Battery laboratories build coin cells by hand and have to seal each one so that it neither leaks nor shorts. They need a small bench press, pumped by hand and worked by oil, that closes the can's rim over the gasket and shows the force while it does so. One person makes up to 20 cells a day, of three heights in any order, and does not want to change dies between them. Cells go in with tweezers from the front and must come out without prising. No metal in the press may bridge a cell's two poles. Spilt electrolyte gets on the dies and is wiped off.

The press shares a crowded bench, is carried there by one person, and may be screwed down from below. There is no mains supply at the place of use. The laboratory calibrates its own pressure gauges, so the gauge must come off at a standard connection.

| Need | Target or limit |
|---|---|
| Volume | 300 a year |
| Cells, one die set | CR2016, CR2025, CR2032 to IEC 60086: 19.7 to 20.0 mm across when sealed, 1.6 to 3.2 mm high |
| Force | 8 to 12 kN in use, at least 17 kN available |
| Highest force a hand can reach | 25 kN |
| Frame | no yield at 34 kN |
| Hand force at 12 kN | 60 N at most |
| Pump strokes per cell | 35 at most |
| Opening for loading | 15 mm at least |
| Space, handle stowed | 240 wide, 190 deep, 380 mm high |
| Mass with oil | 14 kg at most |
| Bench screws | M8 |
| Gauge connection | EN 837, M20 x 1.5 |
| Works cost | aim 1,000 EUR |

# The design

**How much oil, and how hard a pull**

Two limits pull against each other: 60 N at the hand and 35 strokes a cell. Before I can size the pump I need the ram.

I work at 25 MPa, which O-rings with backup rings can hold. A 28 mm ram then gives 15.4 kN, too little. A 30 mm ram gives 17.7 kN, but the return spring takes 0.23 kN of that and the seals some more, which leaves little over 17. I take 32 mm: 804 mm² x 25 MPa = 20.1 kN, and I rate the press at 19.6 kN, or 2 t.

The stroke follows from loading. I want 19 mm open above the nest, a guide that catches the nest before it reaches the upper die, and then the closing itself. The thinnest cell is shut after 29.45 mm, so the stroke is 30.

The plunger is 10 mm across and moves 10.3 mm, which is 0.81 mL or 1.0 mm of lift a stroke. A CR2016 takes 30 strokes. A 9 mm plunger would need 37. At 12 kN the oil stands at 15.2 MPa and the plunger pushes back with 1,194 N. On an eccentric of 8 mm throw, with the hand at 275 mm, that is 35 N before friction. A 12 mm plunger asks 50 N before friction, too close to the limit, and a 14 mm one 68 N. So 10 mm it is.

The lever's shaft lies low in the block, 24 mm above the bench. That gives the 275 mm arm inside 341 mm of height. The lever stands on the right and swings 80 degrees towards the operator.

A second, larger plunger for the empty approach would save strokes, but it adds a bore, valves and a changeover to the cost, and 20 cells a day is only about 600 strokes.

**A frame that stays in line**

A C-frame leaves the front open. I size one in aluminium with an 80 x 60 mm spine, 35 mm from the axis to clear the dies. At 17 kN its top moves sideways by about 0.12 mm (17,000 x 65 x 147² / 2EI). That is more than the 0.1 mm of play between nest and guide. Four columns stay in line, but the front pair would leave only about 60 mm between them for the hand, and two more columns cost more. Two columns on a diagonal pull evenly on both sides of the ram and leave the front left corner open.

The columns are C45, 23.5 mm across, 59.4 mm from the axis. The beam is 22 mm of 6061-T6. At 34 kN, taken as a point load, it sees 17 kN x 59.4 mm = 1,010 N m on about 4,900 mm³ of section left by the bores: 206 MPa, against a yield of about 240. Each M16 column stud, 13 mm across at its relief, then carries 17,000 / 133 = 128 MPa. Three 23.5 mm bores, cut in one set-up under the beam, place both columns and the upper die.

**One block for tank, pump and valves**

Separate tank, pump and hoses would cost more fittings and more bench. I put everything in one block, 173 x 132 x 121 mm. Solid, that volume weighs 21.7 kg in steel and 7.5 kg in aluminium, so the 14 kg limit decides for 6061-T6. At 300 a year I mill it from solid; a casting needs a pattern, and pores could open into the oilways. Milling asks for straight drillings from open faces. Two cross-drillings are closed with a ball and a screw.

Aluminium is a poor partner for sliding steel and small high-pressure seats, so the working parts are inserts. The cylinder is a C45 liner with a 38 mm bore. Its thinnest pressed wall, under the lower O-ring, sees 109 MPa of hoop stress at 25 MPa. A ductile iron cap guides the chromed ram and stops it. The pump has a nitrided sleeve and a hardened 100Cr6 plunger. A bronze block on the eccentric's pin slides in a slot across the plunger, so the pin's rise and fall is not forced on the rod. The check valves are 6 mm balls on pressed steel seats.

A 200 N pull at the lever could drive the plunger with 6.9 kN, or 88 MPa. A relief valve in the tank therefore opens at 28 MPa, where the head of its screw bears on the valve's body and ends the setting. The same pull bends the lever's shank at 315 MPa, so the lever is hardened 42CrMo4. Two flats on the shaft's disc meet a lug on its housing, so the swing ends there and not in the pump.

A spring inside the ram pushes it down when the release knob is opened. It gives about 111 N with the ram down and 231 N with it up. Inside, it takes no bench space and stays in oil.

**Three heights, one die set**

A fixed closed height would need a spacer for each cell type. I let the force end the stroke instead: the operator stops at 8 to 12 kN by the gauge.

The cell lies in a sprung nest. The nest enters a guide sleeve, meets the sealing cup and sinks, while the anvil carries the can into the cup's bore. That bore narrows from 20.0 to 19.9 mm, and a 0.95 mm radius rolls the rim over. A sprung core rides on the lid, bottoms when the lid stands 0.4 mm over the rim, and later pushes the cell out. It must insulate and also carry about 11.8 kN on its stop at 2 t, which is 70 MPa. PTFE would flow there, so it is PEEK.

The dies are 440C, hardened and ground; their holders are 304. Both resist the electrolyte better than plain steel; for how long, a soak test must show.

**Making and buying**

Nearly everything else is turned from bar, which needs no tooling at this volume. Free-cutting 303 and brass go where I can do without hardening; the lever's stop on its 303 housing is the limit, at roughly 200 MPa under a 200 N pull. Annealed 303 yields at about 190, so the housing needs a stronger steel. The tank cover is laser-cut. I buy the seals, balls, bush, strainer and screws, and a gauge with its own battery, as there is no mains.

**Assembly**

1. Plug the cross-drillings; fit check valves, strainer and relief valve from the tank and from below.
2. Screw in the pump sleeve from the back, then plunger with slide block and guide plug. Shaft and housing follow from the right.
3. Build ram, spring and rod into the cylinder, close it with the cap, drop it in and tighten its nut from below.
4. Fit release valve, knob, gauge, hub and lever, try the relief valve against the gauge, then fit the cover.
5. Fit lower die, columns and beam. Slide the upper die in from the front and tighten it with the dies closed.

**Check against the brief**

- Cells: heights met; a CR2032 closes at 27.85 mm of stroke, a CR2016 at 29.45. The sealed diameter is to be tested, since the can springs back, and so is the seal's tightness. Only 0.55 mm of stroke is left for the CR2016, and the frame's stretch uses part of it; whether the rest covers the tolerances is to be worked out.
- Poles: only PEEK is meant to touch the lid; to be proved with a meter.
- Force: met, 19.6 kN rated against 17.
- Highest force: met, 28 MPa x 804 mm² = 22.5 kN. Turned in to the end of its thread, a screw without a head would take the valve to about 36.5 MPa, or 29 kN, which is over the limit, and having it under the tank cover wouldn't prevent it. The limit lies at 25,000 / 804 = 31.1 MPa. Springs differ, so each valve is tried with its screw tight, and gets another spring if it opens below 26 or above 30 MPa. That leaves 30 x 804 = 24.1 kN at most.
- Frame: not yet shown. At 34 kN these sums stay under yield: beam 206 MPa, cylinder about 185, beam screws 148, column studs 128. The screws' preload, and how far the beam's tilting ends bend the columns, must be added before release.
- Hand force: 35 N by geometry, perhaps 40 with friction; to be tested.
- Strokes: met, 30, and about one more for the oil's compression.
- Opening: met, 19 mm where 15 is asked.
- Unloading: the 2.5 mm deep nest sinks 6.1 under a finger and bares the cell. Whether the core's 128 N frees it from the cup is to be tested.
- Space: met with the lever upright, 214 wide, 170 deep with the knob open, 341 high. Nothing latches the lever there, and fully forward it reaches about 285 mm in front of the ram, so it needs a catch, which isn't in the model yet.
- Mass: about 12 to 13 kg with oil, to be weighed.
- Bench screws: met, four M8 holes on a 100 mm square.
- Standing free: missed. Without the bench screws the press tips at about 118 N x 75 / 299 = 30 N on the upright lever, less than a cell takes at 12 kN. The laboratory may leave them out, so before release the press needs feet that hold it upright with a margin, at a 60 N pull and at the push that returns the lever, within the 14 kg. They must fold out for use and back for stowing, since the pull alone asks for 60 x 299 / 118 = 152 mm in front of the ram, and with the guide plug's 64 mm behind it that is 216 deep, over the 190 allowed. Still to be worked out are their hinge, what keeps them out under load, where they lie when stowed, and their grip on the bench, since a 60 N pull also slides the press where friction is under 60 / 118 = 0.5. The model doesn't have these feet, and until it does the press is to be used only screwed down.
- Gauge connection: met, M20 x 1.5 union nut and a seat for the EN 837 spigot.
- Volume: nothing needs special tooling at 300 a year.
- Cost: not costed; quotes must be set against the 1,000 EUR aim. The hand pump, single block, bar-turned parts and bought gauge serve it.

Other weak spots are mine too. There is no guard; the dies close 1 mm a stroke and stop with the hand, but a finger fits between them, so a shield has yet to be designed. Nothing but the gauge tells the operator to stop. The core has little margin at 2 t, and if the operator pumps on until the relief valve opens, its stop presses it with about 88 MPa, or 98 where the valve opens at 30. It needs a wider stop or a stronger insulator. The return spring is worked hard, with an estimated fatigue factor of 1.2, and needs a life test.

design.py (build123d, millimetres) builds the pieces and their assembly, and ends with product, the parts list, where each made piece names the folder of its shop programs. Its other words: bodies: what moves as one, the first standing still; joins: how the copies of a body hold; joints: a tree, each at 0 in the pose drawn; after: joints that move first; holds_by: the pair that keeps a setting, or hand, or load; stops: copies that meet at the end of a range; loops: pins that close a linkage; followers: pushed along until they touch; springs: their two ends; order: each copy with the way it comes from, and how far; show: about six seconds of the product at work; comes_out: pulls right out; yearly: how many are made in a year; spec: the ratings, loads, sizes and flows of such a product; drives: what moves each axis; tools: tool points with their payload; harnesses: wires and cables with their ends, holds and runs, cut to length; fills: oil, gas, sand, potting or vacuum in a vessel, not drawn. Part 1 of 4:

FILE: design.py
"""Manual hydraulic coin cell crimper, 2 t. The ram's axis is x = y = 0."""
import math

from build123d import *


# Fits and edges
RUN = 0.04  # running or locating clearance, taken off the shaft
SLIP = 0.1  # loose sliding clearance
LOOSE = 0.5  # between faces that must not touch
PRESS = 0.05  # steel seats in the aluminium block
HONE, BREAK, EDGE, BEVEL, MOUTH = 0.2, 0.3, 0.5, 1, 1.5  # chamfers
DRILL_POINT = 118
FINE, EXTRA_FINE = 1.5, 1  # pitches
TAP_RUN_OUT, REAM_SHORT, OVERRUN = 2.5, 0.5, 3  # under a fine tap, under a reamer, past a crossing oilway
LEAD_IN = 30  # degrees, into a seal's bore or a locating one
UNDERCUT_R, UNDERCUT_DEPTH, UNDERCUT_W = 0.6, 0.3, 2.5  # DIN 509 E, at ground shoulders

# Ratings
RATED_BAR, RATED_NEWTONS, STROKE, HAND_NEWTONS = 250, 19600, 30, 200
CURL_NEWTONS = 7800  # the least sealing load, 0.8 t

# Base block
BASE_LEFT, BASE_RIGHT, BASE_FRONT, BASE_BACK, BASE_H = -58, 115, -75, 57, 121
SLOPE_Y, SLOPE_Z, BASE_CORNER, BASE_EDGE = -58, 84, 3, 1
PUMP_X = 85  # pump, check valves, filler and gauge lie in this plane
TANK_W, TANK_FRONT, TANK_BACK, TANK_FLOOR, TANK_R = 38, -52, 21.5, 75, 10
OILWAY_D, GALLERY_Z = 4, 52
FLOOD_X, FLOOD_Y, FLOOD_D = 75.5, 14, 8  # well from the tank down to the eccentric, wide enough for air to rise as oil sinks
PLUG_THREAD, PLUG_CORE, PLUG_TAPPED, PLUG_DRILLED, PLUG_L = 8, 6.8, 11, 13, 8  # ball and screw at each open cross-drilling
BENCH_X, BENCH_Y, BENCH_PITCH, BENCH_SCREW, BENCH_TAPPED = 7, -9, 100, 8, 16  # ISO metric holes for the user's screws through a bench or glove box floor
BENCH_HOLES = [(BENCH_X + p.position.X, BENCH_Y + p.position.Y) for p in GridLocations(BENCH_PITCH, BENCH_PITCH, 2, 2)]

# Columns and beam
COLUMN_XY, COLUMN_D = 42, 23.5
COLUMN_THREAD, COLUMN_PILOT_D, COLUMN_PILOT_L, COLUMN_STUD, COLUMN_TAPPED = 16, 17, 4, 30, 28
COLUMN_MOUTH, COLUMN_SEAT, COLUMN_SEAT_TAPPED = 18, COLUMN_PILOT_L + 1, COLUMN_STUD + 3  # in the block
FLAT_AF, FLAT_Z, FLAT_H = 20, 17, 16
COLUMNS = [(-COLUMN_XY, COLUMN_XY, -43), (COLUMN_XY, -COLUMN_XY, 31)]  # x, y, turn of the spanner flats
BEAM_TOP, BEAM_T, BEAM_SQUARE, BEAM_SIDE, BEAM_EDGE = 290, 22, 114, 56, 0.7
BEAM_Z = BEAM_TOP - BEAM_T
BEAM_RECESS, DIE_PILOT_D, DIE_PILOT_L = 2, COLUMN_D, 2  # three bores of one size and set-up locate the columns and the upper die
BEAM_SCREW, BEAM_SCREW_L, BEAM_SINK_D, BEAM_SINK = 14, 30, 23, 14.2
DIE_SCREW, DIE_SCREW_L, DIE_SINK_D, DIE_SINK = 10, 25, 18, 10.2
COLUMN_L = BEAM_Z + BEAM_RECESS - BASE_H

# Cylinder, top cap and ram
CYL_Z, CYL_D, CYL_H, CYL_FLOOR, CYL_BORE = 22, 54, 86, 8, 38
CYL_THREAD, CYL_SPIGOT, CYL_NUT_Z, CYL_NUT_ROOM, CYL_MOUTH = 16, 20, 12, 38, 56
CYL_FOOT_D, CYL_STEP_Z, CYL_SEAT_Z, CYL_SEAT_CONE = 52, GALLERY_Z + 4, GALLERY_Z - 3, 10  # cylinder and seat are stepped at the port
CYL_RING, CYL_RING_Z, FOOT_RING, FOOT_RING_Z = (50, 2.5), GALLERY_Z + 10, (48, 2.5), GALLERY_Z - 12
CAP_D, CAP_T, CAP_THREAD, CAP_THREAD_L, CAP_NOSE_D = 53.5, 11, 45, 17, 42
CAP_RING, CAP_RING_Z, CAP_NOTCH_D, CAP_NOTCH_H, CAP_ROOM, CAP_SEAT_LEAD = (38, 2.5), -29, 6.35, 5, 1, 2
RAM_D, RAM_L, RAM_COLLAR_D, RAM_COLLAR_H, RAM_HOLLOW, RAM_ROOF = 32, 104.5, 36, 7.5, 23, 7
RAM_TOP_D, RAM_TOP_L, RAM_TAPER, RAM_RELIEF, RAM_FLATS, RAM_FLATS_H = 29, 13.5, 4, 2, 27, 6.5
RAM_RING, SEAL_GROOVE_D, SEAL_Z, SEAL_W, BACKUP_T = (32, 3), 37.3, -10, 3.5, 1.5  # squeezed 11%, so that the ram returns freely
WIPER_Z, WIPER_D, WIPER_W, WIPER_LIP, WIPER_MOUTH = 3.5, 40, 5, 3, 37.5  # ISO 6195 housing A
SPRING_SEAT_D, SPRING_SEAT_T, SPRING_SEAT_BORE, SPRING_SEAT_SLOT = 32, 2.5, 16, 4
SPRING_SEAT_THREAD, SPRING_SEAT_STUD, SPRING_SEAT_TAPPED = 24, 7, 9
SPRING_ROD_D, SPRING_ROD_L, SPRING_ROD_HEAD_D, SPRING_ROD_HEAD_H = 14, 88.5, 22, 3.5
SPRING_ROD_THREAD, SPRING_ROD_STUD, SPRING_ROD_TAPPED = 8, 10, 12
BLEED_THREAD, BLEED_STUD, BLEED_HEAD_D, BLEED_HEAD_H, BLEED_VENT_L, VENT_D, VENT_Z = 8, 8, 11.6, 5.5, 7, 1.5, -1.1
BLEED_WASHER, BLEED_SINK_D, BLEED_SINK, BLEED_SOCKET = (8.2, 11.9, 1), 12, 7, (4, 3, 3.5)  # a socket is key, depth and drilled depth
FLOOR_Z, CAP_Z = CYL_Z + CYL_FLOOR, CYL_Z + CYL_H
RAM_Z = FLOOR_Z + SPRING_SEAT_T
CAP_L = CAP_Z - (RAM_Z + RAM_COLLAR_H + STROKE)  # the cap's nose stops the ram's collar
BLEED_Z = RAM_Z + RAM_L - BLEED_SINK

# Lower holder and die
HOLDER_Z, FOOT_D, BODY_D = 122.5, 60, 46
LOWER_FOOT_H, LOWER_CONE_H, LOWER_H = 15.5, 22, 54
HOLDER_SCREW, HOLDER_SCREW_L, HOLDER_SCREW_Z, HOLDER_SCREW_MOUTH, HOLDER_SCREWS = 4, 16, 5, 5, 4
DIE_NUT_T, NEST_D, NEST_PROUD, NEST_DEPTH = 5, 31, 8.5, 2.5
CELL_SEAT = 20.1  # takes IEC 60086 cells CR2016, CR2025 and CR2032: 20 across, 1.6 to 3.2 high
DIE_THREAD, DIE_THREAD_L, DIE_BORE, DIE_BORE_L = 40, 9.5, 36, 25
NEST_FLANGE_D, NEST_FLANGE_T, NEST_RELIEF, NEST_TRAVEL = 34, 3, 1.3, 6.1
ANVIL_FOOT, ANVIL_STEP_D, ANVIL_NOSE_D, ANVIL_NOSE_L, ANVIL_CONE_L = 4, 27, 19.7, 4, 1
DIE_NUT_Z = HOLDER_Z + LOWER_H
NEST_TOP = DIE_NUT_Z + DIE_NUT_T + NEST_PROUD
NEST_Z, ANVIL_Z = DIE_NUT_Z - NEST_FLANGE_T, DIE_NUT_Z - DIE_BORE_L

# Upper holder and die
UPPER_H, UPPER_BODY_H, UPPER_CONE_H = 55, 38, 45
GUIDE_D, GUIDE_PROUD = 41.5, 4
GUIDE_H, GUIDE_LIP, GUIDE_ROOM = 21, 3, 31  # the sleeve centres the nest under the cup
CUP_HEAD_H, CUP_SHANK_D, CUP_H = 13, 27, 40  # a CR2016 is sealed 0.55 before the stroke ends
CUP_MOUTH, CUP_LEAD = 20.4, 1  # leads the can out of the nest
SIZING_FOOT_D, SIZING_D, SIZING_H = 20, 19.9, 2.2  # backs a CR2032's whole wall, sizes it to IEC 60086 (19.7 to 20) and tapers to let it go
CUP_GROOVE_D, CUP_GROOVE_W, CUP_SCREW, CUP_SCREW_L, CUP_SCREW_Z = 25, 5, 4, 10, 34
CORE_D, CORE_L, CORE_HEAD_D, CORE_HEAD_H, CORE_STOP_D, CORE_STOP_FLANGE = 18, 10, 21, 3, 15, 3
LID_PROUD = 0.4  # a sealed cell's lid over its rim, alike for the three heights
UPPER_Z = BEAM_Z - UPPER_H
GUIDE_Z = UPPER_Z - GUIDE_PROUD
CUP_Z = GUIDE_Z + GUIDE_H - GUIDE_LIP - CUP_HEAD_H
CUP_WALL_H, CURL_R = CUP_LEAD + SIZING_H, (SIZING_D - CORE_D) / 2
CORE_H, CORE_TRAVEL = CORE_L + CORE_HEAD_H, CUP_WALL_H + CURL_R + LID_PROUD  # the core bottoms as the curl closes
CORE_STOP_L = CUP_H - CORE_H - CORE_TRAVEL

# Lever, hub and grip
SHAFT_Y, SHAFT_Z, HUB_X, HUB_D, HUB_W, NOSE_D, SHAFT_PROUD = 28, 24, 133, 31, 21, 26, 1.5
LEVER_D = 15
LEVER_SEAT, LEVER_SHANK_D, LEVER_SHANK_L, LEVER_FILLET, LEVER_FLAT, LEVER_FLAT_L = 10.5, 12, 23, 1.2, 5.5, 8
LEVER_SCREW, LEVER_SCREW_L, GRIP_THREAD, GRIP_STUD, GRIP_TAPPED = 6, 6, 12, 31, 34
GRIP_Z, GRIP_L, GRIP_D, GRIP_FOOT_D, GRIP_TAPER, GRIP_R = 257.5, 83, 24, 21, 36, 3
LEVER_X, LEVER_Z = HUB_X + HUB_W / 2, SHAFT_Z + LEVER_SEAT

# Eccentric shaft and pump
SWING, THROW, PIN_D, PIN_L, SHAFT_D, DISC_D, DISC_T, END_PLAY = 80, 8, 10, 12, 18, 27.5, 7, 0.2
STOP_FLAT, STOP_L, STOP_RUN_OUT, STOP_R = 7, 6.5, 1, 0.75  # two flats on the disc meet a lug on the housing, and end the lever's swing
DOWEL_D, DOWEL_L, DOWEL_SUNK, DOWEL_DRILLED, DOWEL_FIT = 6, 16, 12, 13, 0.03  # one dowel, tight in the block, takes the stops' torque
DOWEL_Y, DOWEL_SLOT = -19, 6.05  # from the shaft's axis; the flange's slot is radial, so the pilot alone centres the housing
PILOT_D, PILOT_MOUTH, FLANGE_D, FLANGE_T, FLANGE_PCD, FLANGE_SCREW, FLANGE_SCREW_L, FLANGE_TAPPED, FLANGE_SCREWS = 28, 29.5, 44, 4, 36, 4, 12, 10, 4
FLANGE_HOLES = [(p.position.X, p.position.Y) for p in PolarLocations(FLANGE_PCD / 2, FLANGE_SCREWS, 45)]
BUSH_D, BUSH_L = 20, 25
LAND_D, LAND_L, THRUST_WASHER = 18.2, 7, (18.2, 26, 1)  # the housing's outer end carries the shaft's seal
SHAFT_RING, SHAFT_GROOVE_D, HOUSING_RING, HOUSING_RING_Z = (17.5, 2), 21.3, (25, 1.8), -6
PUMP_Z, PLUNGER_D, PLUNGER_L, PLUNGER_PLAY, PLUNGER_RING, PLUNGER_BACKUP_T = 31, 10, 30, 0.03, (7, 1.8), 1.4
HEAD_D, HEAD_L, HEAD_AF, HEAD_ROOM, TAIL_D, TAIL_L, TAIL_FLAT = 22, 20, 10, 23, 8, 17, 3.2
SLOT_W, SLOT_L, SLOT_R, BLOCK_H, BLOCK_FLANGE_W, BLOCK_FLANGE_T = 14, 16.5, 2, 14, 18, 1.5
SLEEVE_D, SLEEVE_T, SLEEVE_THREAD, SLEEVE_THREAD_L, SLEEVE_NOSE_D, SLEEVE_L, SLEEVE_KEY = 22, 4, 20, 12, 17, 25, 12
SLEEVE_RING, SLEEVE_RING_Z, PLUNGER_RING_Z, SLEEVE_SOCKET_Z, SLEEVE_BORE_Z = (14, 1.8), -21.5, -36, -1.5, -4
GUIDE_PLUG_THREAD, GUIDE_PLUG_STUD, GUIDE_PLUG_TAPPED, GUIDE_PLUG_RELIEF, GUIDE_PLUG_AF, GUIDE_PLUG_HEAD = 24, 8.5, 9, 2, 30, 6
GUIDE_PLUG_WASHER, GUIDE_PLUG_SPOT_D, SPOT_DEPTH = (24.3, 28.9, 2), 29, 1  # a spot face centres each copper washer
PUMP_STROKE = 2 * THROW * math.sin(math.radians(SWING / 2))
PLUNGER_Y = SHAFT_Y + PUMP_STROKE / 2  # middle of the head, lever upright
PIN_Z = SHAFT_Z + THROW * math.cos(math.radians(SWING / 2))
SLEEVE_Y = PLUNGER_Y - PUMP_STROKE - HEAD_L / 2 - LOOSE - SLEEVE_T
GUIDE_PLUG_Y = BASE_BACK - SPOT_DEPTH + GUIDE_PLUG_WASHER[2]
GUIDE_PLUG_L, GUIDE_PLUG_BORE = GUIDE_PLUG_Y - PLUNGER_Y - HEAD_L / 2 - LOOSE, TAIL_L + 1
PIN_CENTRE = (SHAFT_Z - PIN_Z, PUMP_STROKE / 2, 0)
DISC_X = PUMP_X - HEAD_AF / 2 + PIN_L + DISC_T
BLOCK_X = PUMP_X + (PIN_L - BLOCK_FLANGE_T) / 2  # the block's flange floats between plunger and disc
SHAFT_L, SHAFT_END_D, SHAFT_LEAD = HUB_X + HUB_W + SHAFT_PROUD - DISC_X, 16.5, 1.5  # its end leads the O-ring on
HOUSING_IN, HOUSING_OUT = BASE_RIGHT - DISC_X - END_PLAY, HUB_X - BASE_RIGHT - END_PLAY - THRUST_WASHER[2]
LAND_Z, SHAFT_RING_Z = HOUSING_OUT - LAND_L, HOUSING_OUT - LAND_L / 2
PILOT_DEPTH = BASE_RIGHT - DISC_X + DISC_T + EDGE
SLEEVE_DEPTH = BASE_BACK - SLEEVE_Y  # depths from the back of the block
SLEEVE_TAPPED, SLEEVE_DRILLED = SLEEVE_DEPTH + SLEEVE_THREAD_L + 1.5 * EXTRA_FINE, SLEEVE_DEPTH + SLEEVE_L + 1
SLEEVE_RUN_OUT = SLEEVE_TAPPED + 1.5 * EXTRA_FINE

# Check valves, with depths from the face under the sealing washer
INLET_Y, OUTLET_Y, BALL_D, BALL_LIFT = -42, -26, 6, 1.5
SEAT_D, SEAT_L, SEAT_LEAD_D, SEAT_LEAD, SEAT_RECESS_D, SEAT_RECESS, SEAT_DEPTH = 10, 8, 9.4, 1.2, 7.2, 3.5, 26
VALVE_THREAD, VALVE_TAPPED, VALVE_STUD, VALVE_HEAD_D, VALVE_HEAD_H, VALVE_SOCKET, PEG_D = 12, 19, 18, 17, 7, (6, 4, 5.5), 3.5
VALVE_WASHER, VALVE_SPOT_D, VALVE_SINK_D = (12.2, 15.9, 1.5), 16, 20
PORT_FACE = TANK_FLOOR - SPOT_DEPTH
INLET_FACE = PUMP_Z - (PORT_FACE - GALLERY_Z)
STRAINER_D, STRAINER_H, STRAINER_STUD, STRAINER_DRILLED = 14, 16, 10.5, VALVE_TAPPED + TAP_RUN_OUT
STRAINER_BORE, STRAINER_ROWS, STRAINER_HOLES, STRAINER_HOLE_D = 7, (3, 5.5, 8, 10.5), 12, 1.2
STRAINER_WALL, STRAINER_FLOOR, STRAINER_ROOF, STRAINER_SLOT = 1, 1.5, 12, (1.6, 2)
BALL_RISE = math.sqrt(BALL_D**2 - OILWAY_D**2) / 2  # ball's centre over the edge of its seat
BALL_DEPTH = SEAT_DEPTH + SEAT_RECESS - BALL_RISE
VALVE_SPRING_DEPTH = VALVE_STUD - VALVE_WASHER[2]
PLUG_BALL_DEPTH = PLUG_DRILLED + (PLUG_CORE - OILWAY_D) / 2 / math.tan(math.radians(DRILL_POINT / 2)) - BALL_RISE

# Relief valve, set to 280 bar
RELIEF_Y, RELIEF_AF, RELIEF_H, RELIEF_BORE, RELIEF_SEAT_D, RELIEF_SEAT_Z, RELIEF_BALL, RELIEF_LIFT = 0, 19, 37, 8.5, 2, 2, 4, 1
RELIEF_SCREW, RELIEF_HEAD_D, RELIEF_HEAD_H, RELIEF_SCREW_TIP, RELIEF_TAPPED, RELIEF_DRILLED, POPPET_H = 10, 16, 5, 28, 11.5, 25, 3.5
RELIEF_SCREW_L = RELIEF_H - RELIEF_SCREW_TIP  # the head bears on the body at 280 bar; to the end of the thread it would be 365
POPPET_TOP = 24  # 4 short of the screw's tip
RELIEF_Z = PORT_FACE + VALVE_WASHER[2]
RELIEF_BALL_Z = RELIEF_SEAT_Z + math.sqrt(RELIEF_BALL**2 - RELIEF_SEAT_D**2) / 2
POPPET_D, POPPET_CUP, POPPET_STEM_D, RELIEF_INLET_Z, SPILL_D, SPILL_Z = 8.2, 2, 4, -2, 3, 4.5
POPPET_Z = RELIEF_BALL_Z + RELIEF_BALL / math.sqrt(2) - POPPET_CUP

# Release valve and knob
RELEASE_X, KNOB_D, KNOB_H, KNOB_LOBES, SCALLOP_R, SCALLOP_ROOT = 69.5, 52, 22, 6, 15, 22.5
KNOB_RIM_FRONT, KNOB_RIM_BACK, KNOB_RING_D, KNOB_RING_DEPTH, KNOB_DISH_D, KNOB_DISH_DEPTH = 18, 11, 28, 0.5, 23, 1.2
KNOB_HUB_D, KNOB_HUB_H, KNOB_BORE_L, KNOB_SCREW, KNOB_SCREW_L, KNOB_SCREW_Z = 22, 9, 15, 4, 6, 4.5
GLAND_THREAD, GLAND_L, GLAND_AF, GLAND_HEAD, GLAND_TAPPED, GLAND_ROOM = 22, 16.5, 27, 5, 19, 23.5
STEM_D, STEM_MOUTH, STEM_TIP_D, STEM_TIP_L, STEM_NECK_D, STEM_LAND_Z = 13, 14.5, 5, 4, 8, 13
STEM_THREAD, STEM_PITCH, STEM_TURNS, STEM_COLLAR_D, STEM_COLLAR_H = 14, 1.5, 2, 18, 3
STEM_SHOULDER, STEM_SHANK_D, STEM_SHANK_L, STEM_FLAT, STEM_FLAT_L = 60.5, 10, 14, 4, 7
STEM_RING, STEM_RINGS, STEM_PLAY = (10, 1.8), (16, 20, 24), 0.15  # its thread centres it, and its seals see only the returning oil
RELEASE_SEAT_Y, RETURN_Y, RELEASE_THREAD, RELEASE_THREAD_L, RELEASE_SEAT_L = -22, -30, 12, 10.5, 13
RELEASE_BALL, RELEASE_BORE, RELEASE_SOCKET, RELEASE_WASHER, RELEASE_SPIGOT_L = 5, 3, (6, 4, 6), (6.2, 9.9, 1.5), 1
RELEASE_DEPTH, STEM_LIFT = RELEASE_SEAT_L + RELEASE_WASHER[2], STEM_TURNS * STEM_PITCH
RELEASE_BALL_Y = RELEASE_SEAT_Y + RELEASE_SOCKET[2] - math.sqrt(RELEASE_BALL**2 - RELEASE_BORE**2) / 2
STEM_Y = RELEASE_BALL_Y - RELEASE_BALL / 2
STEM_THREAD_Z = STEM_Y - BASE_FRONT - GLAND_L - STEM_LIFT  # the collar under the thread meets the gland, so the stem can't be wound out
KNOB_Y = STEM_Y - STEM_SHOULDER

# Tank cover and filler
COVER_W, COVER_FRONT, COVER_BACK, COVER_CORNER = 60, -57.5, 52.5, 2.5
COVER_T = 3.04  # the stock sheet next to 3
COVER_SCREW, COVER_SCREW_L, COVER_TAPPED, COVER_SINK_D, COVER_MARGIN = 4, 12, 11, 9, 5.5
COVER_RING, COVER_RING_OFFSET, COVER_GROOVE = (68, 2), 2.5, 1.5  # an O-ring laid round the tank, so the cover bears on metal
COVER_Y, COVER_L, COVER_Z = (COVER_FRONT + COVER_BACK) / 2, COVER_BACK - COVER_FRONT, BASE_H
COVER_TOP = COVER_Z + COVER_T
COVER_HOLES = [(sx * (COVER_W / 2 - COVER_MARGIN), sy * (COVER_L / 2 - COVER_MARGIN)) for sx in (-1, 1) for sy in (-1, 1)]
FILLER_D, FILLER_H, FILLER_KNURL_H, FILLER_CROWN_D = 19, 10.5, 8, 18
FILLER_THREAD, FILLER_WAIST, FILLER_STUD, FILLER_RING, FILLER_RECESS = 10, 4, 9, (10, 1.5), 1.2
FILLER_BUSH_D, FILLER_COLLAR_D, FILLER_COLLAR_H, FILLER_RECESS_D = 16, 19, 10, 13.2
BREATHER_D, BREATHER_Z, BREATHER_BORE, BREATHER_FLOOR = 2, -2, 10.5, -3.5  # cross holes just under the cover, into a plain bore above the bush's thread
OIL_FULL_Z, OIL_LOW_Z = 106, 101  # with the ram down; 35 mL of air stay over the oil, and the ram returns 24
DIPSTICK_D, MARK_D, MARK_W = 5, 4, 1.3  # its groove is at the full level and its tip at the low one
FILLER_CHAMFER, DIMPLE_D, DIMPLE_DEPTH = 0.7, 4, 1

# Gauge post and union nut
GAUGE_Y, POST_D, POST_AF, POST_FLAT_Z, POST_FLAT_H, POST_TURN, POST_WASHER = 38, 14, 12, 3, 9, 9, (10.5, 20, 4)
UNION_AF, UNION_Z, UNION_H, UNION_TURN = 23.8, 138, 19, 45  # the stock hexagon bar for a 24 spanner
POST_THREAD, POST_THREAD_L, POST_NOSE_D, POST_STUD, POST_BORE, POST_STEP_Z = 10, 15, 8, 25, 3, -3
PORT_TAPPED, PORT_DRILLED, PORT_DEPTH, SPIGOT_ROOM, UNION_RELIEF = 12, 14, 22, 2, 4
PORT_CONE = 20  # degrees, from the thread's core into the bore of the post's hard O-ring
POST_RING, POST_RING_Z, COLLAR_D, COLLAR_H, UNION_FLOOR, UNION_HOLE = (5.5, 1.5), -22, 17.5, 4, 3, 14.3
GAUGE_THREAD, GAUGE_SPIGOT_D, GAUGE_SPIGOT_L, GAUGE_WASHER = 20, 6, 3, (6.2, 17.5, 2)  # EN 837 M20x1.5 with spigot
POST_Z, COVER_NOTCH = BASE_H + POST_WASHER[2], POST_WASHER[1] + LOOSE  # the post stands on the block, and the cover slides out from round it
COLLAR_TOP = UNION_Z + UNION_FLOOR + COLLAR_H
GAUGE_FOOT = COLLAR_TOP + GAUGE_WASHER[2]

# Digital gauge, a bought unit: its z is toward the operator
GAUGE_Z, GAUGE_D, GAUGE_FRONT, GAUGE_BACK, DIAL_D, BEZEL_R = 225, 67, 19, -16, 59, 3.5
GAUGE_HEX_AF, GAUGE_HEX_D, GAUGE_HEX_Z, GAUGE_HEX_H, GAUGE_NECK_D = 25, 28, 19, 14, 24.5
LCD_W, LCD_H, LCD_Y, KEY_D, KEY_Y, KEY_PITCH = 35, 23.5, 4, 8, -17.5, 12.5
CASE_WALL, CASE_LIP, PANEL_BACK, NECK_TOP = 1.5, 2.5, 15, -29
BOARD_D, BOARD_Z, BOARD_T, SENSOR_D, SENSOR_H, SENSOR_DEPTH = 56, 9, 1.6, 19, 6, 10
CHIPS, CHIP_T, LEAD_Y = ((-10, 19, 9, 9), (10, 18, 5, 6), (12, -18, 3, 3)), 1.5, -16  # x, y, width, height on the board's back
FACE_SINK, LCD_SINK, LCD_R, LCD_RIM, KEY_SINK, SWITCH_W, SWITCH_H = 1, 1.3, 2, 1.5, 0.3, 6, 4
BACK_RIM, BACK_TAPER, DIAPHRAGM_D, DIAPHRAGM_Z = 2, 3, 8, 2
CELL_D, CELL_L, CELL_PIP_D, CELL_PIP, CELL_PITCH, CONTACT_D, CONTACT_L, TRAY_WALL, TRAY_FLOOR = 10.3, 44.3, 3.7, 1.2, 11.5, 5, 1.5, 1.5, 1
GAUGE_STEM_H, SENSOR_Z = GAUGE_Z + NECK_TOP - GAUGE_FOOT, GAUGE_Z + NECK_TOP - SENSOR_DEPTH

# Coil springs as wire, outside, active coils, free length and fitted length
VALVE_SPRING_BORE = 4.4
RETURN_Z, RETURN_TOP = RAM_Z + SPRING_SEAT_STUD, FLOOR_Z + SPRING_ROD_L
VALVE_SPRING_L = BALL_DEPTH - math.sqrt(BALL_D**2 - VALVE_SPRING_BORE**2) / 2 - VALVE_SPRING_DEPTH
SPRINGS = {
    "return": (2.5, 22, 13.5, 107, RETURN_TOP - RETURN_Z),  # shot-peened; 111 N with the ram down, 231 N with it up
    "valve": (0.3, VALVE_SPRING_BORE + 0.6, 10, 10.2, VALVE_SPRING_L),  # the balls lift at 0.1 bar, so a dry pump drives out its air
    "relief": (1.3, 8, 9, 28.1, RELIEF_SCREW_TIP - POPPET_Z - POPPET_H),
    "nest": (1.8, 32, 2.5, 28.5, NEST_Z - ANVIL_Z - ANVIL_FOOT),
    "guide": (1.6, 40.5, 2, 28, GUIDE_PROUD + GUIDE_ROOM - GUIDE_H),
    "core": (2.2, 20, 5, 37, CUP_H - CORE_H - CORE_STOP_FLANGE),  # 128 N push the sealed cell out of the cup
}

# Standard sizes
COARSE = {4: 0.7, 6: 1, 8: 1.25, 10: 1.5, 12: 1.75, 14: 2, 16: 2}
CLEARANCE = {4: 4.5, 10: 11, 14: 15, 16: 17}
CAP_HEADS = {4: (7, 3), 10: (16, 8), 14: (21, 12)}  # ISO 4762: head, key
GROOVE_W = {1.5: 2, 1.8: 2.4, 2: 2.6, 2.5: 3.3}  # by the O-ring's cord
UP, DOWN, LEFT, RIGHT, REAR, FRONT = (0, 0, 1), (0, 0, -1), (-1, 0, 0), (1, 0, 0), (0, 1, 0), (0, -1, 0)
ON_PLANE = (Align.CENTER, Align.CENTER, Align.MIN)


# Sketch helpers. A turned outline is a list of (diameter, height); a third number chamfers that corner.
def outline(points, at=(0, 0, 0), way=UP):
    corners = [Vector(p[0] / 2, p[1]) for p in points]
    path = []
    for k, (point, corner) in enumerate(zip(points, corners)):
        beside = corners[k - 1], corners[(k + 1) % len(corners)]
        path += [corner + (other - corner).normalized() * point[2] for other in beside] if len(point) > 2 else [corner]
    frame = Plane(origin=at, z_dir=way)
    with BuildSketch(Plane(origin=at, x_dir=frame.x_dir, z_dir=-frame.y_dir)) as half:
        Polygon(*path, align=None)
    return half.sketch


def stud(d, pitch, shoulder, length):
    """A male thread from its relief at the shoulder to its chamfered tip; a negative length points down."""
    root, step = d - 1.5 * pitch, math.copysign(pitch, length)
    return [(root, shoulder), (root, shoulder + 2 * step), (d, shoulder + 2.75 * step), (d, shoulder + length - 0.75 * step), (root, shoulder + length)]


def thread_relief(d, end):
    """The groove under a fine inside thread that is cut from above."""
    return [(d, end), *step(d + LOOSE, end, end - 2 * FINE)]


def ring_groove(d, ring, middle, backup=0):
    """backup: the thickness of a backup ring above the O-ring."""
    low, high = middle - GROOVE_W[ring[1]] / 2, middle + GROOVE_W[ring[1]] / 2 + backup
    return [(d, low), (ring[0], low), (ring[0], high), (d, high)]


def step(d, start, end):
    return [(d, start), (d, end)]


def point(d, depth):
    """The cone that a drill leaves beyond its full diameter."""
    return [(0, depth + d / 2 / math.tan(math.radians(DRILL_POINT / 2)))]


def drilled(d, depth):
    """A blind coarse thread is drilled three pitches deeper."""
    return depth + round(3 * COARSE[d])


def tapped(d, depth, start=0):
    core = round(d - COARSE[d] + 0.001, 1)
    return step(d, start, depth) + step(core, depth, drilled(d, depth)) + point(core, drilled(d, depth))


def ream_drill(d):
    return d - (0.2 if d <= 13 else 0.5)


def reamed(d, start, end):
    """A blind reamed bore; its last bit stays as drilled."""
    return step(d, start, end - REAM_SHORT) + step(ream_drill(d), end - REAM_SHORT, end)


def lead_in(mouth, d, start, angle=LEAD_IN):
    """The depth at which the cone from that mouth meets the bore."""
    return start + (mouth - d) / 2 / math.tan(math.radians(angle))


def undercut(d, shoulder, way, inside=False):
    """A grinding relief from the shoulder, up (1) or down (-1), out to the ground diameter."""
    root = d + (2 if inside else -2) * UNDERCUT_DEPTH
    return [(root, shoulder), (root, shoulder + way * (UNDERCUT_W - UNDERCUT_DEPTH / math.tan(math.radians(15)))), (d, shoulder + way * UNDERCUT_W)]


def plain_relief(d, shoulder, width):
    """A square grinding relief above a shoulder that carries little."""
    return [*step(d - 2 * UNDERCUT_DEPTH, shoulder, shoulder + width), (d, shoulder + width)]


def bore(at, way, points):
    """Cuts a hole of that outline, (diameter, depth), into the part being built."""
    closed = [(0, points[0][1]), *points] + ([(0, points[-1][1])] if points[-1][0] else [])
    revolve(outline(closed, at, way), Axis(at, way), mode=Mode.SUBTRACT)


def circles(builder, d, z):
    """The round edges of that diameter at that height."""
    return builder.edges().filter_by(GeomType.CIRCLE).filter_by(lambda edge: abs(2 * edge.radius - d) + abs(edge.arc_center.Z - z) < 0.001)


def oilway(start, end):
    return step(OILWAY_D, start, end) + point(OILWAY_D, end)


def hexagon(af, z):
    with BuildSketch(Plane.XY.offset(z)) as section:
        RegularPolygon(af / 2, 6, major_radius=False)
    return section.sketch


def flats(af, z, height):
    """Mills a hexagon on the part being built."""
    with BuildSketch(Plane.XY.offset(z)) as waste:
        Circle(af)
        RegularPolygon(af / 2, 6, major_radius=False, mode=Mode.SUBTRACT)
    extrude(waste.sketch, height, mode=Mode.SUBTRACT)


def key_socket(socket, top):
    """Drills and broaches a hexagon socket in the part being built."""
    key, depth, drilled_to = socket
    bore((0, 0, top), DOWN, step(key + 2 * SLIP, 0, drilled_to) + point(key + 2 * SLIP, drilled_to))
    extrude(hexagon(key + SLIP, top), -depth, mode=Mode.SUBTRACT)


def hex_blank(af, bottom, top):
    """The turned outline under a hexagon, chamfered 30 degrees to the end faces."""
    over, face = 1.16 * af, af - 0.4
    drop = (over - face) / 2 * math.tan(math.radians(30))
    return [(face, bottom), (over, bottom + drop), (over, top - drop), (face, top)]


# Frame
def base_plan():
    with BuildSketch() as plan:
        with Locations((BASE_LEFT, BASE_FRONT)):
            Rectangle(BASE_RIGHT - BASE_LEFT, BASE_BACK - BASE_FRONT, align=(Align.MIN, Align.MIN))
        chamfer(plan.vertices(), BASE_CORNER)
    return plan.sketch


def tank_plan(grown, z):
    with BuildSketch(Plane.XY.offset(z)) as plan:
        with Locations((PUMP_X, (TANK_FRONT + TANK_BACK) / 2)):
            RectangleRounded(TANK_W + 2 * grown, TANK_BACK - TANK_FRONT + 2 * grown, TANK_R + grown)
    return plan.sketch


def make_base():
    with BuildPart() as base:
        extrude(base_plan(), BASE_H)
        chamfer(base.edges().filter_by(Plane.XY), BASE_EDGE)
        with BuildSketch(Plane.YZ.offset(BASE_LEFT)):
            Polygon((BASE_FRONT, SLOPE_Z), (SLOPE_Y, BASE_H), (BASE_FRONT, BASE_H), align=None)
        extrude(amount=BASE_RIGHT - BASE_LEFT, mode=Mode.SUBTRACT)
        rise = Vector(0, SLOPE_Y - BASE_FRONT, BASE_H - SLOPE_Z)
        with BuildSketch(Plane((0, BASE_FRONT, SLOPE_Z), RIGHT, rise)):  # breaks both edges of the slope
            with Locations((BASE_LEFT, 0), (BASE_RIGHT, 0)):
                RegularPolygon(BASE_EDGE, 4)
        extrude(amount=rise.length + BASE_EDGE, mode=Mode.SUBTRACT)

        # Tank, groove for the cover's O-ring, and cover screws
        extrude(tank_plan(0, TANK_FLOOR), BASE_H - TANK_FLOOR, mode=Mode.SUBTRACT)
        outer, inner = (tank_plan(COVER_RING_OFFSET + side * GROOVE_W[COVER_RING[1]] / 2, BASE_H - COVER_GROOVE) for side in (1, -1))
        extrude(outer - inner, COVER_GROOVE, dir=UP, mode=Mode.SUBTRACT)
        for x, y in COVER_HOLES:
            bore((PUMP_X + x, COVER_Y + y, BASE_H), DOWN, tapped(COVER_SCREW, COVER_TAPPED))

        # Seats of the columns and the cylinder
        for x, y, _ in COLUMNS:
            bore((x, y, BASE_H), DOWN, [(COLUMN_MOUTH, 0), *step(COLUMN_PILOT_D, lead_in(COLUMN_MOUTH, COLUMN_PILOT_D, 0), COLUMN_SEAT)] + tapped(COLUMN_THREAD, COLUMN_SEAT_TAPPED, COLUMN_SEAT))
        wide = BASE_H - CYL_SEAT_Z
        bore((0, 0, BASE_H), DOWN,
             [(CYL_MOUTH, 0), *step(CYL_D, lead_in(CYL_MOUTH, CYL_D, 0), wide), *step(CYL_FOOT_D, lead_in(CYL_D, CYL_FOOT_D, wide, CYL_SEAT_CONE), BASE_H - CYL_Z)])
        bore((0, 0, 0), UP, step(CYL_NUT_ROOM, 0, CYL_NUT_Z) + step(CLEARANCE[CYL_THREAD], CYL_NUT_Z, CYL_Z))

        # Fixing holes in the underside
        for x, y in BENCH_HOLES:
            bore((x, y, 0), UP, tapped(BENCH_SCREW, BENCH_TAPPED))

        # Pump bore from the back: guide plug, room for the plunger's head, sleeve, and the passage to both check valves
        core = SLEEVE_THREAD - EXTRA_FINE
        bore((PUMP_X, BASE_BACK, PUMP_Z), FRONT,
             step(GUIDE_PLUG_SPOT_D, 0, SPOT_DEPTH) + step(GUIDE_PLUG_THREAD, SPOT_DEPTH, GUIDE_PLUG_TAPPED) + step(HEAD_ROOM, GUIDE_PLUG_TAPPED, SLEEVE_DEPTH)
             + step(SLEEVE_THREAD, SLEEVE_DEPTH, SLEEVE_TAPPED) + step(core, SLEEVE_TAPPED, SLEEVE_RUN_OUT)
             + reamed(SLEEVE_NOSE_D, lead_in(core, SLEEVE_NOSE_D, SLEEVE_RUN_OUT), SLEEVE_DRILLED) + point(ream_drill(SLEEVE_NOSE_D), SLEEVE_DRILLED))
        bore((PUMP_X, BASE_BACK, PUMP_Z), FRONT, oilway(SLEEVE_DRILLED, BASE_BACK - INLET_Y))

        # The eccentric runs in tank oil, and what leaks past the plunger goes back there
        well = TANK_FLOOR - PUMP_Z - OVERRUN
        bore((FLOOD_X, FLOOD_Y, TANK_FLOOR), DOWN, step(FLOOD_D, 0, well) + point(FLOOD_D, well))

        # Seat of the shaft housing
        bore((BASE_RIGHT, SHAFT_Y, SHAFT_Z), LEFT, [(PILOT_MOUTH, 0), *step(PILOT_D, lead_in(PILOT_MOUTH, PILOT_D, 0), PILOT_DEPTH)])
        for u, v in FLANGE_HOLES:
            bore((BASE_RIGHT, SHAFT_Y + u, SHAFT_Z + v), LEFT, tapped(FLANGE_SCREW, FLANGE_TAPPED))
        tight, pilot = DOWEL_D - DOWEL_FIT, ream_drill(DOWEL_D)
        bore((BASE_RIGHT, SHAFT_Y + DOWEL_Y, SHAFT_Z), LEFT,
             [(tight + 2 * HONE, 0), *step(tight, HONE, DOWEL_DRILLED - REAM_SHORT), *step(pilot, DOWEL_DRILLED - REAM_SHORT, DOWEL_DRILLED), *point(pilot, DOWEL_DRILLED)])

        # Inlet valve from below; strainer, outlet and relief valves from the tank floor
        chamber, port = VALVE_THREAD - FINE, step(VALVE_SPOT_D, -SPOT_DEPTH, 0) + step(VALVE_THREAD, 0, VALVE_TAPPED)
        valve = port + step(chamber, VALVE_TAPPED, SEAT_DEPTH) + reamed(SEAT_D, SEAT_DEPTH, SEAT_DEPTH + SEAT_L)
        bore((PUMP_X, INLET_Y, 0), UP, step(VALVE_SINK_D, 0, INLET_FACE - SPOT_DEPTH))
        bore((PUMP_X, INLET_Y, INLET_FACE), UP, valve + step(OILWAY_D, SEAT_DEPTH + SEAT_L, PORT_FACE - INLET_FACE))
        bore((PUMP_X, INLET_Y, PORT_FACE), DOWN, step(VALVE_THREAD, -SPOT_DEPTH, VALVE_TAPPED) + step(chamber, VALVE_TAPPED, STRAINER_DRILLED))  # the strainer has no washer, and no spot face
        bore((PUMP_X, OUTLET_Y, PORT_FACE), DOWN, valve + oilway(SEAT_DEPTH + SEAT_L, PORT_FACE - PUMP_Z + OVERRUN))
        bore((PUMP_X, RELIEF_Y, PORT_FACE), DOWN, port + step(chamber, VALVE_TAPPED, RELIEF_DRILLED))

        # Pressure galleries: one from the back to the outlet valve, one from the right to the cylinder
        plug = step(PLUG_THREAD, 0, PLUG_TAPPED) + step(PLUG_CORE, PLUG_TAPPED, PLUG_DRILLED)
        seat = PLUG_BALL_DEPTH + BALL_RISE
        bore((PUMP_X, BASE_BACK, GALLERY_Z), FRONT, plug + oilway(seat, BASE_BACK - OUTLET_Y))
        bore((BASE_RIGHT, 0, GALLERY_Z), LEFT, plug + oilway(seat, BASE_RIGHT - CYL_D / 2 + OVERRUN))

        # Release valve and its return to the tank
        seat = RELEASE_SEAT_Y - BASE_FRONT
        floor = seat + RELEASE_DEPTH
        bore((RELEASE_X, BASE_FRONT, GALLERY_Z), REAR,
             step(GLAND_THREAD, 0, GLAND_TAPPED) + step(GLAND_THREAD - FINE, GLAND_TAPPED, GLAND_ROOM) + [(STEM_MOUTH, GLAND_ROOM)]
             + reamed(STEM_D, lead_in(STEM_MOUTH, STEM_D, GLAND_ROOM), seat)
             + step(RELEASE_THREAD, seat, floor - TAP_RUN_OUT) + step(RELEASE_THREAD - EXTRA_FINE, floor - TAP_RUN_OUT, floor) + oilway(floor, OVERRUN - BASE_FRONT))
        bore((RELEASE_X, RETURN_Y, TANK_FLOOR), DOWN, oilway(0, TANK_FLOOR - GALLERY_Z))

        # Gauge port
        core = POST_THREAD - EXTRA_FINE
        bore((PUMP_X, GAUGE_Y, BASE_H), DOWN,
             step(POST_THREAD, 0, PORT_TAPPED) + step(core, PORT_TAPPED, PORT_DRILLED)
             + reamed(POST_NOSE_D, lead_in(core, POST_NOSE_D, PORT_DRILLED, PORT_CONE), PORT_DEPTH) + point(ream_drill(POST_NOSE_D), PORT_DEPTH))
        bore((PUMP_X, GAUGE_Y, BASE_H), DOWN, oilway(PORT_DEPTH, BASE_H - GALLERY_Z + OVERRUN))
    return base.part


def make_column():
    with BuildPart() as column:
        d, pilot = COLUMN_D - RUN, COLUMN_PILOT_D - RUN
        revolve(outline([(0, COLUMN_L), (d, COLUMN_L, BREAK), (d, 0, EDGE), (pilot, 0), (pilot, -COLUMN_PILOT_L, EDGE),
                         *stud(COLUMN_THREAD, COARSE[COLUMN_THREAD], -COLUMN_PILOT_L, COLUMN_PILOT_L - COLUMN_STUD), (0, -COLUMN_STUD)]), Axis.Z)
        with Locations((0, 0, FLAT_Z)), GridLocations(0, FLAT_AF + COLUMN_D, 1, 2):
            Box(COLUMN_D, COLUMN_D, FLAT_H, align=ON_PLANE, mode=Mode.SUBTRACT)
        bore((0, 0, COLUMN_L), DOWN, tapped(BEAM_SCREW, COLUMN_TAPPED))
    return column.part


def make_beam():
    half, cut = BEAM_SQUARE / 2, BEAM_SQUARE / 2 - BEAM_SIDE
    with BuildPart() as beam:
        with BuildSketch() as plan:
            Polygon((-half, half), (-half, cut), (cut, -half), (half, -half), (half, -cut), (-cut, half), align=None)
            chamfer(plan.vertices().filter_by(lambda corner: abs(corner.X + corner.Y) < EDGE), BEVEL)  # the square corners outside the columns
        extrude(amount=BEAM_T)
        chamfer(beam.edges().filter_by(Plane.XY), BEAM_EDGE)
        with Locations(*[(x, y, BEAM_T) for x, y, _ in COLUMNS]):
            CounterBoreHole(CLEARANCE[BEAM_SCREW] / 2, BEAM_SINK_D / 2, BEAM_SINK)
        with Locations((0, 0, BEAM_T)):
            CounterBoreHole(CLEARANCE[DIE_SCREW] / 2, DIE_SINK_D / 2, DIE_SINK)
        chamfer(circles(beam, BEAM_SINK_D, BEAM_T) + circles(beam, DIE_SINK_D, BEAM_T), BREAK)
        for x, y, _ in COLUMNS:
            bore((x, y, 0), UP, step(COLUMN_D, 0, BEAM_RECESS))
        bore((0, 0, 0), UP, step(DIE_PILOT_D, 0, DIE_PILOT_L + LOOSE))
    return beam.part


# Cylinder and ram
def make_cylinder():
    """The O-ring on its narrower foot goes past the block's port untouched, and the room round the foot leads the oil to its own port."""
    d, foot, shoulder = CYL_D - RUN, CYL_FOOT_D - RUN, CYL_STEP_Z - CYL_Z
    threaded, seat = CYL_H - CAP_THREAD_L - CAP_ROOM, CYL_H - CAP_L - CAP_ROOM
    run_out = threaded - 2 * FINE
    with BuildPart() as cylinder:
        revolve(outline([(0, -CYL_SPIGOT), *stud(CYL_THREAD, FINE, 0, -CYL_SPIGOT)[::-1], (foot, 0, BEVEL), *ring_groove(foot, FOOT_RING, FOOT_RING_Z - CYL_Z),
                         (foot, shoulder), (d, lead_in(d, foot, shoulder)), *ring_groove(d, CYL_RING, CYL_RING_Z - CYL_Z), (d, CYL_H, EDGE),
                         (CAP_THREAD, CYL_H, EDGE), *thread_relief(CAP_THREAD, threaded), (CAP_THREAD - FINE, run_out),
                         *step(CAP_NOSE_D, run_out - CAP_SEAT_LEAD, seat), *step(CYL_BORE, seat, CYL_FLOOR), (0, CYL_FLOOR)]), Axis.Z)
        bore((0, 0, CYL_FLOOR), DOWN, tapped(SPRING_ROD_THREAD, SPRING_ROD_TAPPED))
        bore((foot / 2, 0, GALLERY_Z - CYL_Z), LEFT, step(OILWAY_D, 0, foot / 2))
    return cylinder.part

def make_top_cap():
    """Guides and seals the ram, and stops it at full stroke."""
    nose, seal_top, wiper_top = CAP_NOSE_D - RUN, SEAL_Z + SEAL_W + BACKUP_T, WIPER_Z + WIPER_W
    with BuildPart() as cap:
        revolve(outline([(RAM_D, -CAP_L, BREAK), (nose, -CAP_L, BEVEL), *ring_groove(nose, CAP_RING, CAP_RING_Z, BACKUP_T), (nose, -CAP_THREAD_L),
                         *stud(CAP_THREAD, FINE, 0, -CAP_THREAD_L)[::-1], (CAP_D, 0), (CAP_D, CAP_T, EDGE), *step(WIPER_MOUTH, CAP_T, wiper_top),
                         *step(WIPER_D, wiper_top, WIPER_Z), *step(RAM_D, WIPER_Z, seal_top), *step(SEAL_GROOVE_D, seal_top, SEAL_Z), (RAM_D, SEAL_Z)]), Axis.Z)
        with Locations((0, 0, CAP_T - CAP_NOTCH_H)), PolarLocations(CAP_D / 2, 2, 90):  # notches for a pin spanner
            Cylinder(CAP_NOTCH_D / 2, CAP_NOTCH_H, align=ON_PLANE, mode=Mode.SUBTRACT)
    return cap.part


def make_ram():
    """Its hollow holds the return spring, and is bled through its roof."""
    d, top, neck, sunk = RAM_D - RUN, RAM_TOP_D - RUN, RAM_L - RAM_TOP_L, RAM_L - BLEED_SINK
    with BuildPart() as ram:
        revolve(outline([(SPRING_SEAT_THREAD, 0, BREAK), (RAM_COLLAR_D, 0, BEVEL), (RAM_COLLAR_D, RAM_COLLAR_H, BREAK), *plain_relief(d, RAM_COLLAR_H, RAM_RELIEF),
                         (d, neck - RAM_TAPER), (top, neck), (top, RAM_L, EDGE), *step(BLEED_SINK_D, RAM_L, sunk), *step(BLEED_THREAD, sunk, sunk - RAM_ROOF),
                         *step(RAM_HOLLOW, sunk - RAM_ROOF, SPRING_SEAT_TAPPED), (SPRING_SEAT_THREAD, SPRING_SEAT_TAPPED)]), Axis.Z)
        with Locations((0, 0, RAM_L - RAM_FLATS_H)), GridLocations(RAM_FLATS + RAM_TOP_D, 0, 2, 1):  # a spanner holds the ram here against the bleed screw's key
            Box(RAM_TOP_D, RAM_TOP_D, RAM_FLATS_H, align=ON_PLANE, mode=Mode.SUBTRACT)
    return ram.part


def make_spring_seat():
    """Screws into the ram's foot, and the return spring pushes it down. Its slot takes a key and lets the oil into the ram."""
    with BuildPart() as seat:
        revolve(outline([(SPRING_SEAT_BORE, -SPRING_SEAT_T), (SPRING_SEAT_D, -SPRING_SEAT_T, EDGE), (SPRING_SEAT_D, 0),
                         *stud(SPRING_SEAT_THREAD, EXTRA_FINE, 0, SPRING_SEAT_STUD), (SPRING_SEAT_BORE, SPRING_SEAT_STUD)]), Axis.Z)
        with Locations((0, 0, -SPRING_SEAT_T)):
            Box(2 * SPRING_SEAT_D, SPRING_SEAT_SLOT, SPRING_SEAT_SLOT, align=ON_PLANE, mode=Mode.SUBTRACT)
    return seat.part


def make_spring_rod():
    """Stands in the cylinder's floor with the return spring under its head; its key goes in through the ram's bleed hole."""
    top = SPRING_ROD_L + SPRING_ROD_HEAD_H
    with BuildPart() as rod:
        revolve(outline([(0, -SPRING_ROD_STUD), *stud(SPRING_ROD_THREAD, COARSE[SPRING_ROD_THREAD], 0, -SPRING_ROD_STUD)[::-1], (SPRING_ROD_D, 0, EDGE),
                         (SPRING_ROD_D, SPRING_ROD_L), (SPRING_ROD_HEAD_D, SPRING_ROD_L, BREAK), (SPRING_ROD_HEAD_D, top, EDGE), (0, top)]), Axis.Z)
        key_socket(BLEED_SOCKET, top)
    return rod.part


def make_bleed_screw():
    """Half a turn lifts it off its copper washer, and the air leaves through the cross hole."""
    with BuildPart() as screw:
        revolve(outline([(0, BLEED_HEAD_H), (BLEED_HEAD_D, BLEED_HEAD_H, EDGE), (BLEED_HEAD_D, 0), *stud(BLEED_THREAD, EXTRA_FINE, 0, -BLEED_STUD), (0, -BLEED_STUD)]), Axis.Z)
        key_socket(BLEED_SOCKET, BLEED_HEAD_H)
        bore((0, 0, -BLEED_STUD), UP, step(VENT_D, 0, BLEED_VENT_L) + point(VENT_D, BLEED_VENT_L))
        bore((BLEED_THREAD / 2, 0, VENT_Z), LEFT, step(VENT_D, 0, BLEED_THREAD))
    return screw.part


# Dies
def make_lower_holder():
    socket, threaded = RAM_Z + RAM_L - HOLDER_Z, LOWER_H - DIE_THREAD_L + FINE
    with BuildPart() as holder:
        revolve(outline([(0, socket), (RAM_TOP_D, socket), (RAM_TOP_D, 0, MOUTH), (FOOT_D, 0, EDGE), (FOOT_D, LOWER_FOOT_H), (BODY_D, LOWER_CONE_H), (BODY_D, LOWER_H, EDGE),
                         (DIE_THREAD, LOWER_H), *thread_relief(DIE_THREAD, threaded),
                         *step(DIE_BORE, threaded - 2 * FINE, LOWER_H - DIE_BORE_L), (0, LOWER_H - DIE_BORE_L)]), Axis.Z)
        with Locations((0, 0, HOLDER_SCREW_Z)), PolarLocations(FOOT_D / 2, HOLDER_SCREWS), Locations(Rot(0, 90, 0)):
            CounterSinkHole(HOLDER_SCREW / 2, HOLDER_SCREW_MOUTH / 2, (FOOT_D - RAM_TOP_D + OVERRUN) / 2, counter_sink_angle=90)
    return holder.part


def make_anvil():
    """Its nose carries the cell's can into the cup; its step stops the nest, and so keeps the nose off the curl. Under the nest"""
    stop, top = NEST_Z - NEST_TRAVEL - ANVIL_Z, NEST_TOP - NEST_DEPTH - ANVIL_Z
    post, neck = CELL_SEAT - SLIP, top - ANVIL_NOSE_L
    relief = undercut(post, stop, 1)
    with BuildPart() as anvil:
        revolve(outline([(0, 0), (DIE_BORE - RUN, 0, BEVEL), (DIE_BORE - RUN, ANVIL_FOOT, EDGE), (ANVIL_STEP_D, ANVIL_FOOT), (ANVIL_STEP_D, stop, EDGE),
                         *relief, (post, neck - ANVIL_CONE_L), (ANVIL_NOSE_D, neck), (ANVIL_NOSE_D, top, HONE), (0, top)]), Axis.Z)
        fillet(circles(anvil, ANVIL_STEP_D, ANVIL_FOOT), EDGE)
        fillet(circles(anvil, *relief[0]), UNDERCUT_R)
    return anvil.part


def make_nest():
    """Locates the cell, and sinks under the cup until it is clear of the can."""
    d, top = NEST_D - SLIP, NEST_TOP - NEST_Z
    with BuildPart() as nest:
        revolve(outline([(CELL_SEAT, 0, EDGE), (NEST_FLANGE_D, 0, BREAK), (NEST_FLANGE_D, NEST_FLANGE_T), *plain_relief(d, NEST_FLANGE_T, NEST_RELIEF),
                         (d, top, BEVEL), (CELL_SEAT, top, EDGE)]), Axis.Z)
    return nest.part


def make_die_nut():
    room = NEST_FLANGE_D + LOOSE
    with BuildPart() as nut:
        revolve(outline([(NEST_D, 0), (NEST_D, DIE_NUT_T, HONE), (BODY_D, DIE_NUT_T, BREAK), (BODY_D, 0, EDGE),
                         *stud(DIE_THREAD, FINE, 0, -DIE_THREAD_L), *step(room, -DIE_THREAD_L, 0)]), Axis.Z)
    return nut.part


def make_upper_holder():
    """Its pilot centres it in the beam, on the ram's axis."""
    seat, screw, pilot, top = CUP_Z + CUP_H - UPPER_Z, CUP_Z + CUP_SCREW_Z - UPPER_Z, DIE_PILOT_D - RUN, UPPER_H + DIE_PILOT_L
    with BuildPart() as holder:
        revolve(outline([(GUIDE_D, 0, HONE), (BODY_D, 0, BEVEL), (BODY_D, UPPER_BODY_H), (FOOT_D, UPPER_CONE_H), (FOOT_D, UPPER_H, EDGE),
                         (pilot, UPPER_H), (pilot, top, BREAK), (DIE_SCREW, top, EDGE), (DIE_SCREW, seat), (CUP_SHANK_D, seat), (CUP_SHANK_D, GUIDE_ROOM, EDGE), (GUIDE_D, GUIDE_ROOM)]), Axis.Z)
        bore((0, BODY_D / 2, screw), FRONT, step(CUP_SCREW, 0, BODY_D / 2))
    return holder.part


def make_guide_sleeve():
    lip, hole = GUIDE_H - GUIDE_LIP, CUP_SHANK_D + LOOSE
    relief = undercut(NEST_D, lip, -1, inside=True)
    with BuildPart() as sleeve:
        revolve(outline([(NEST_D, 0, BEVEL), (GUIDE_D - SLIP, 0, BEVEL), (GUIDE_D - SLIP, GUIDE_H, EDGE), (hole, GUIDE_H, BREAK), (hole, lip), *relief]), Axis.Z)
        fillet(circles(sleeve, *relief[0]), UNDERCUT_R)
    return sleeve.part
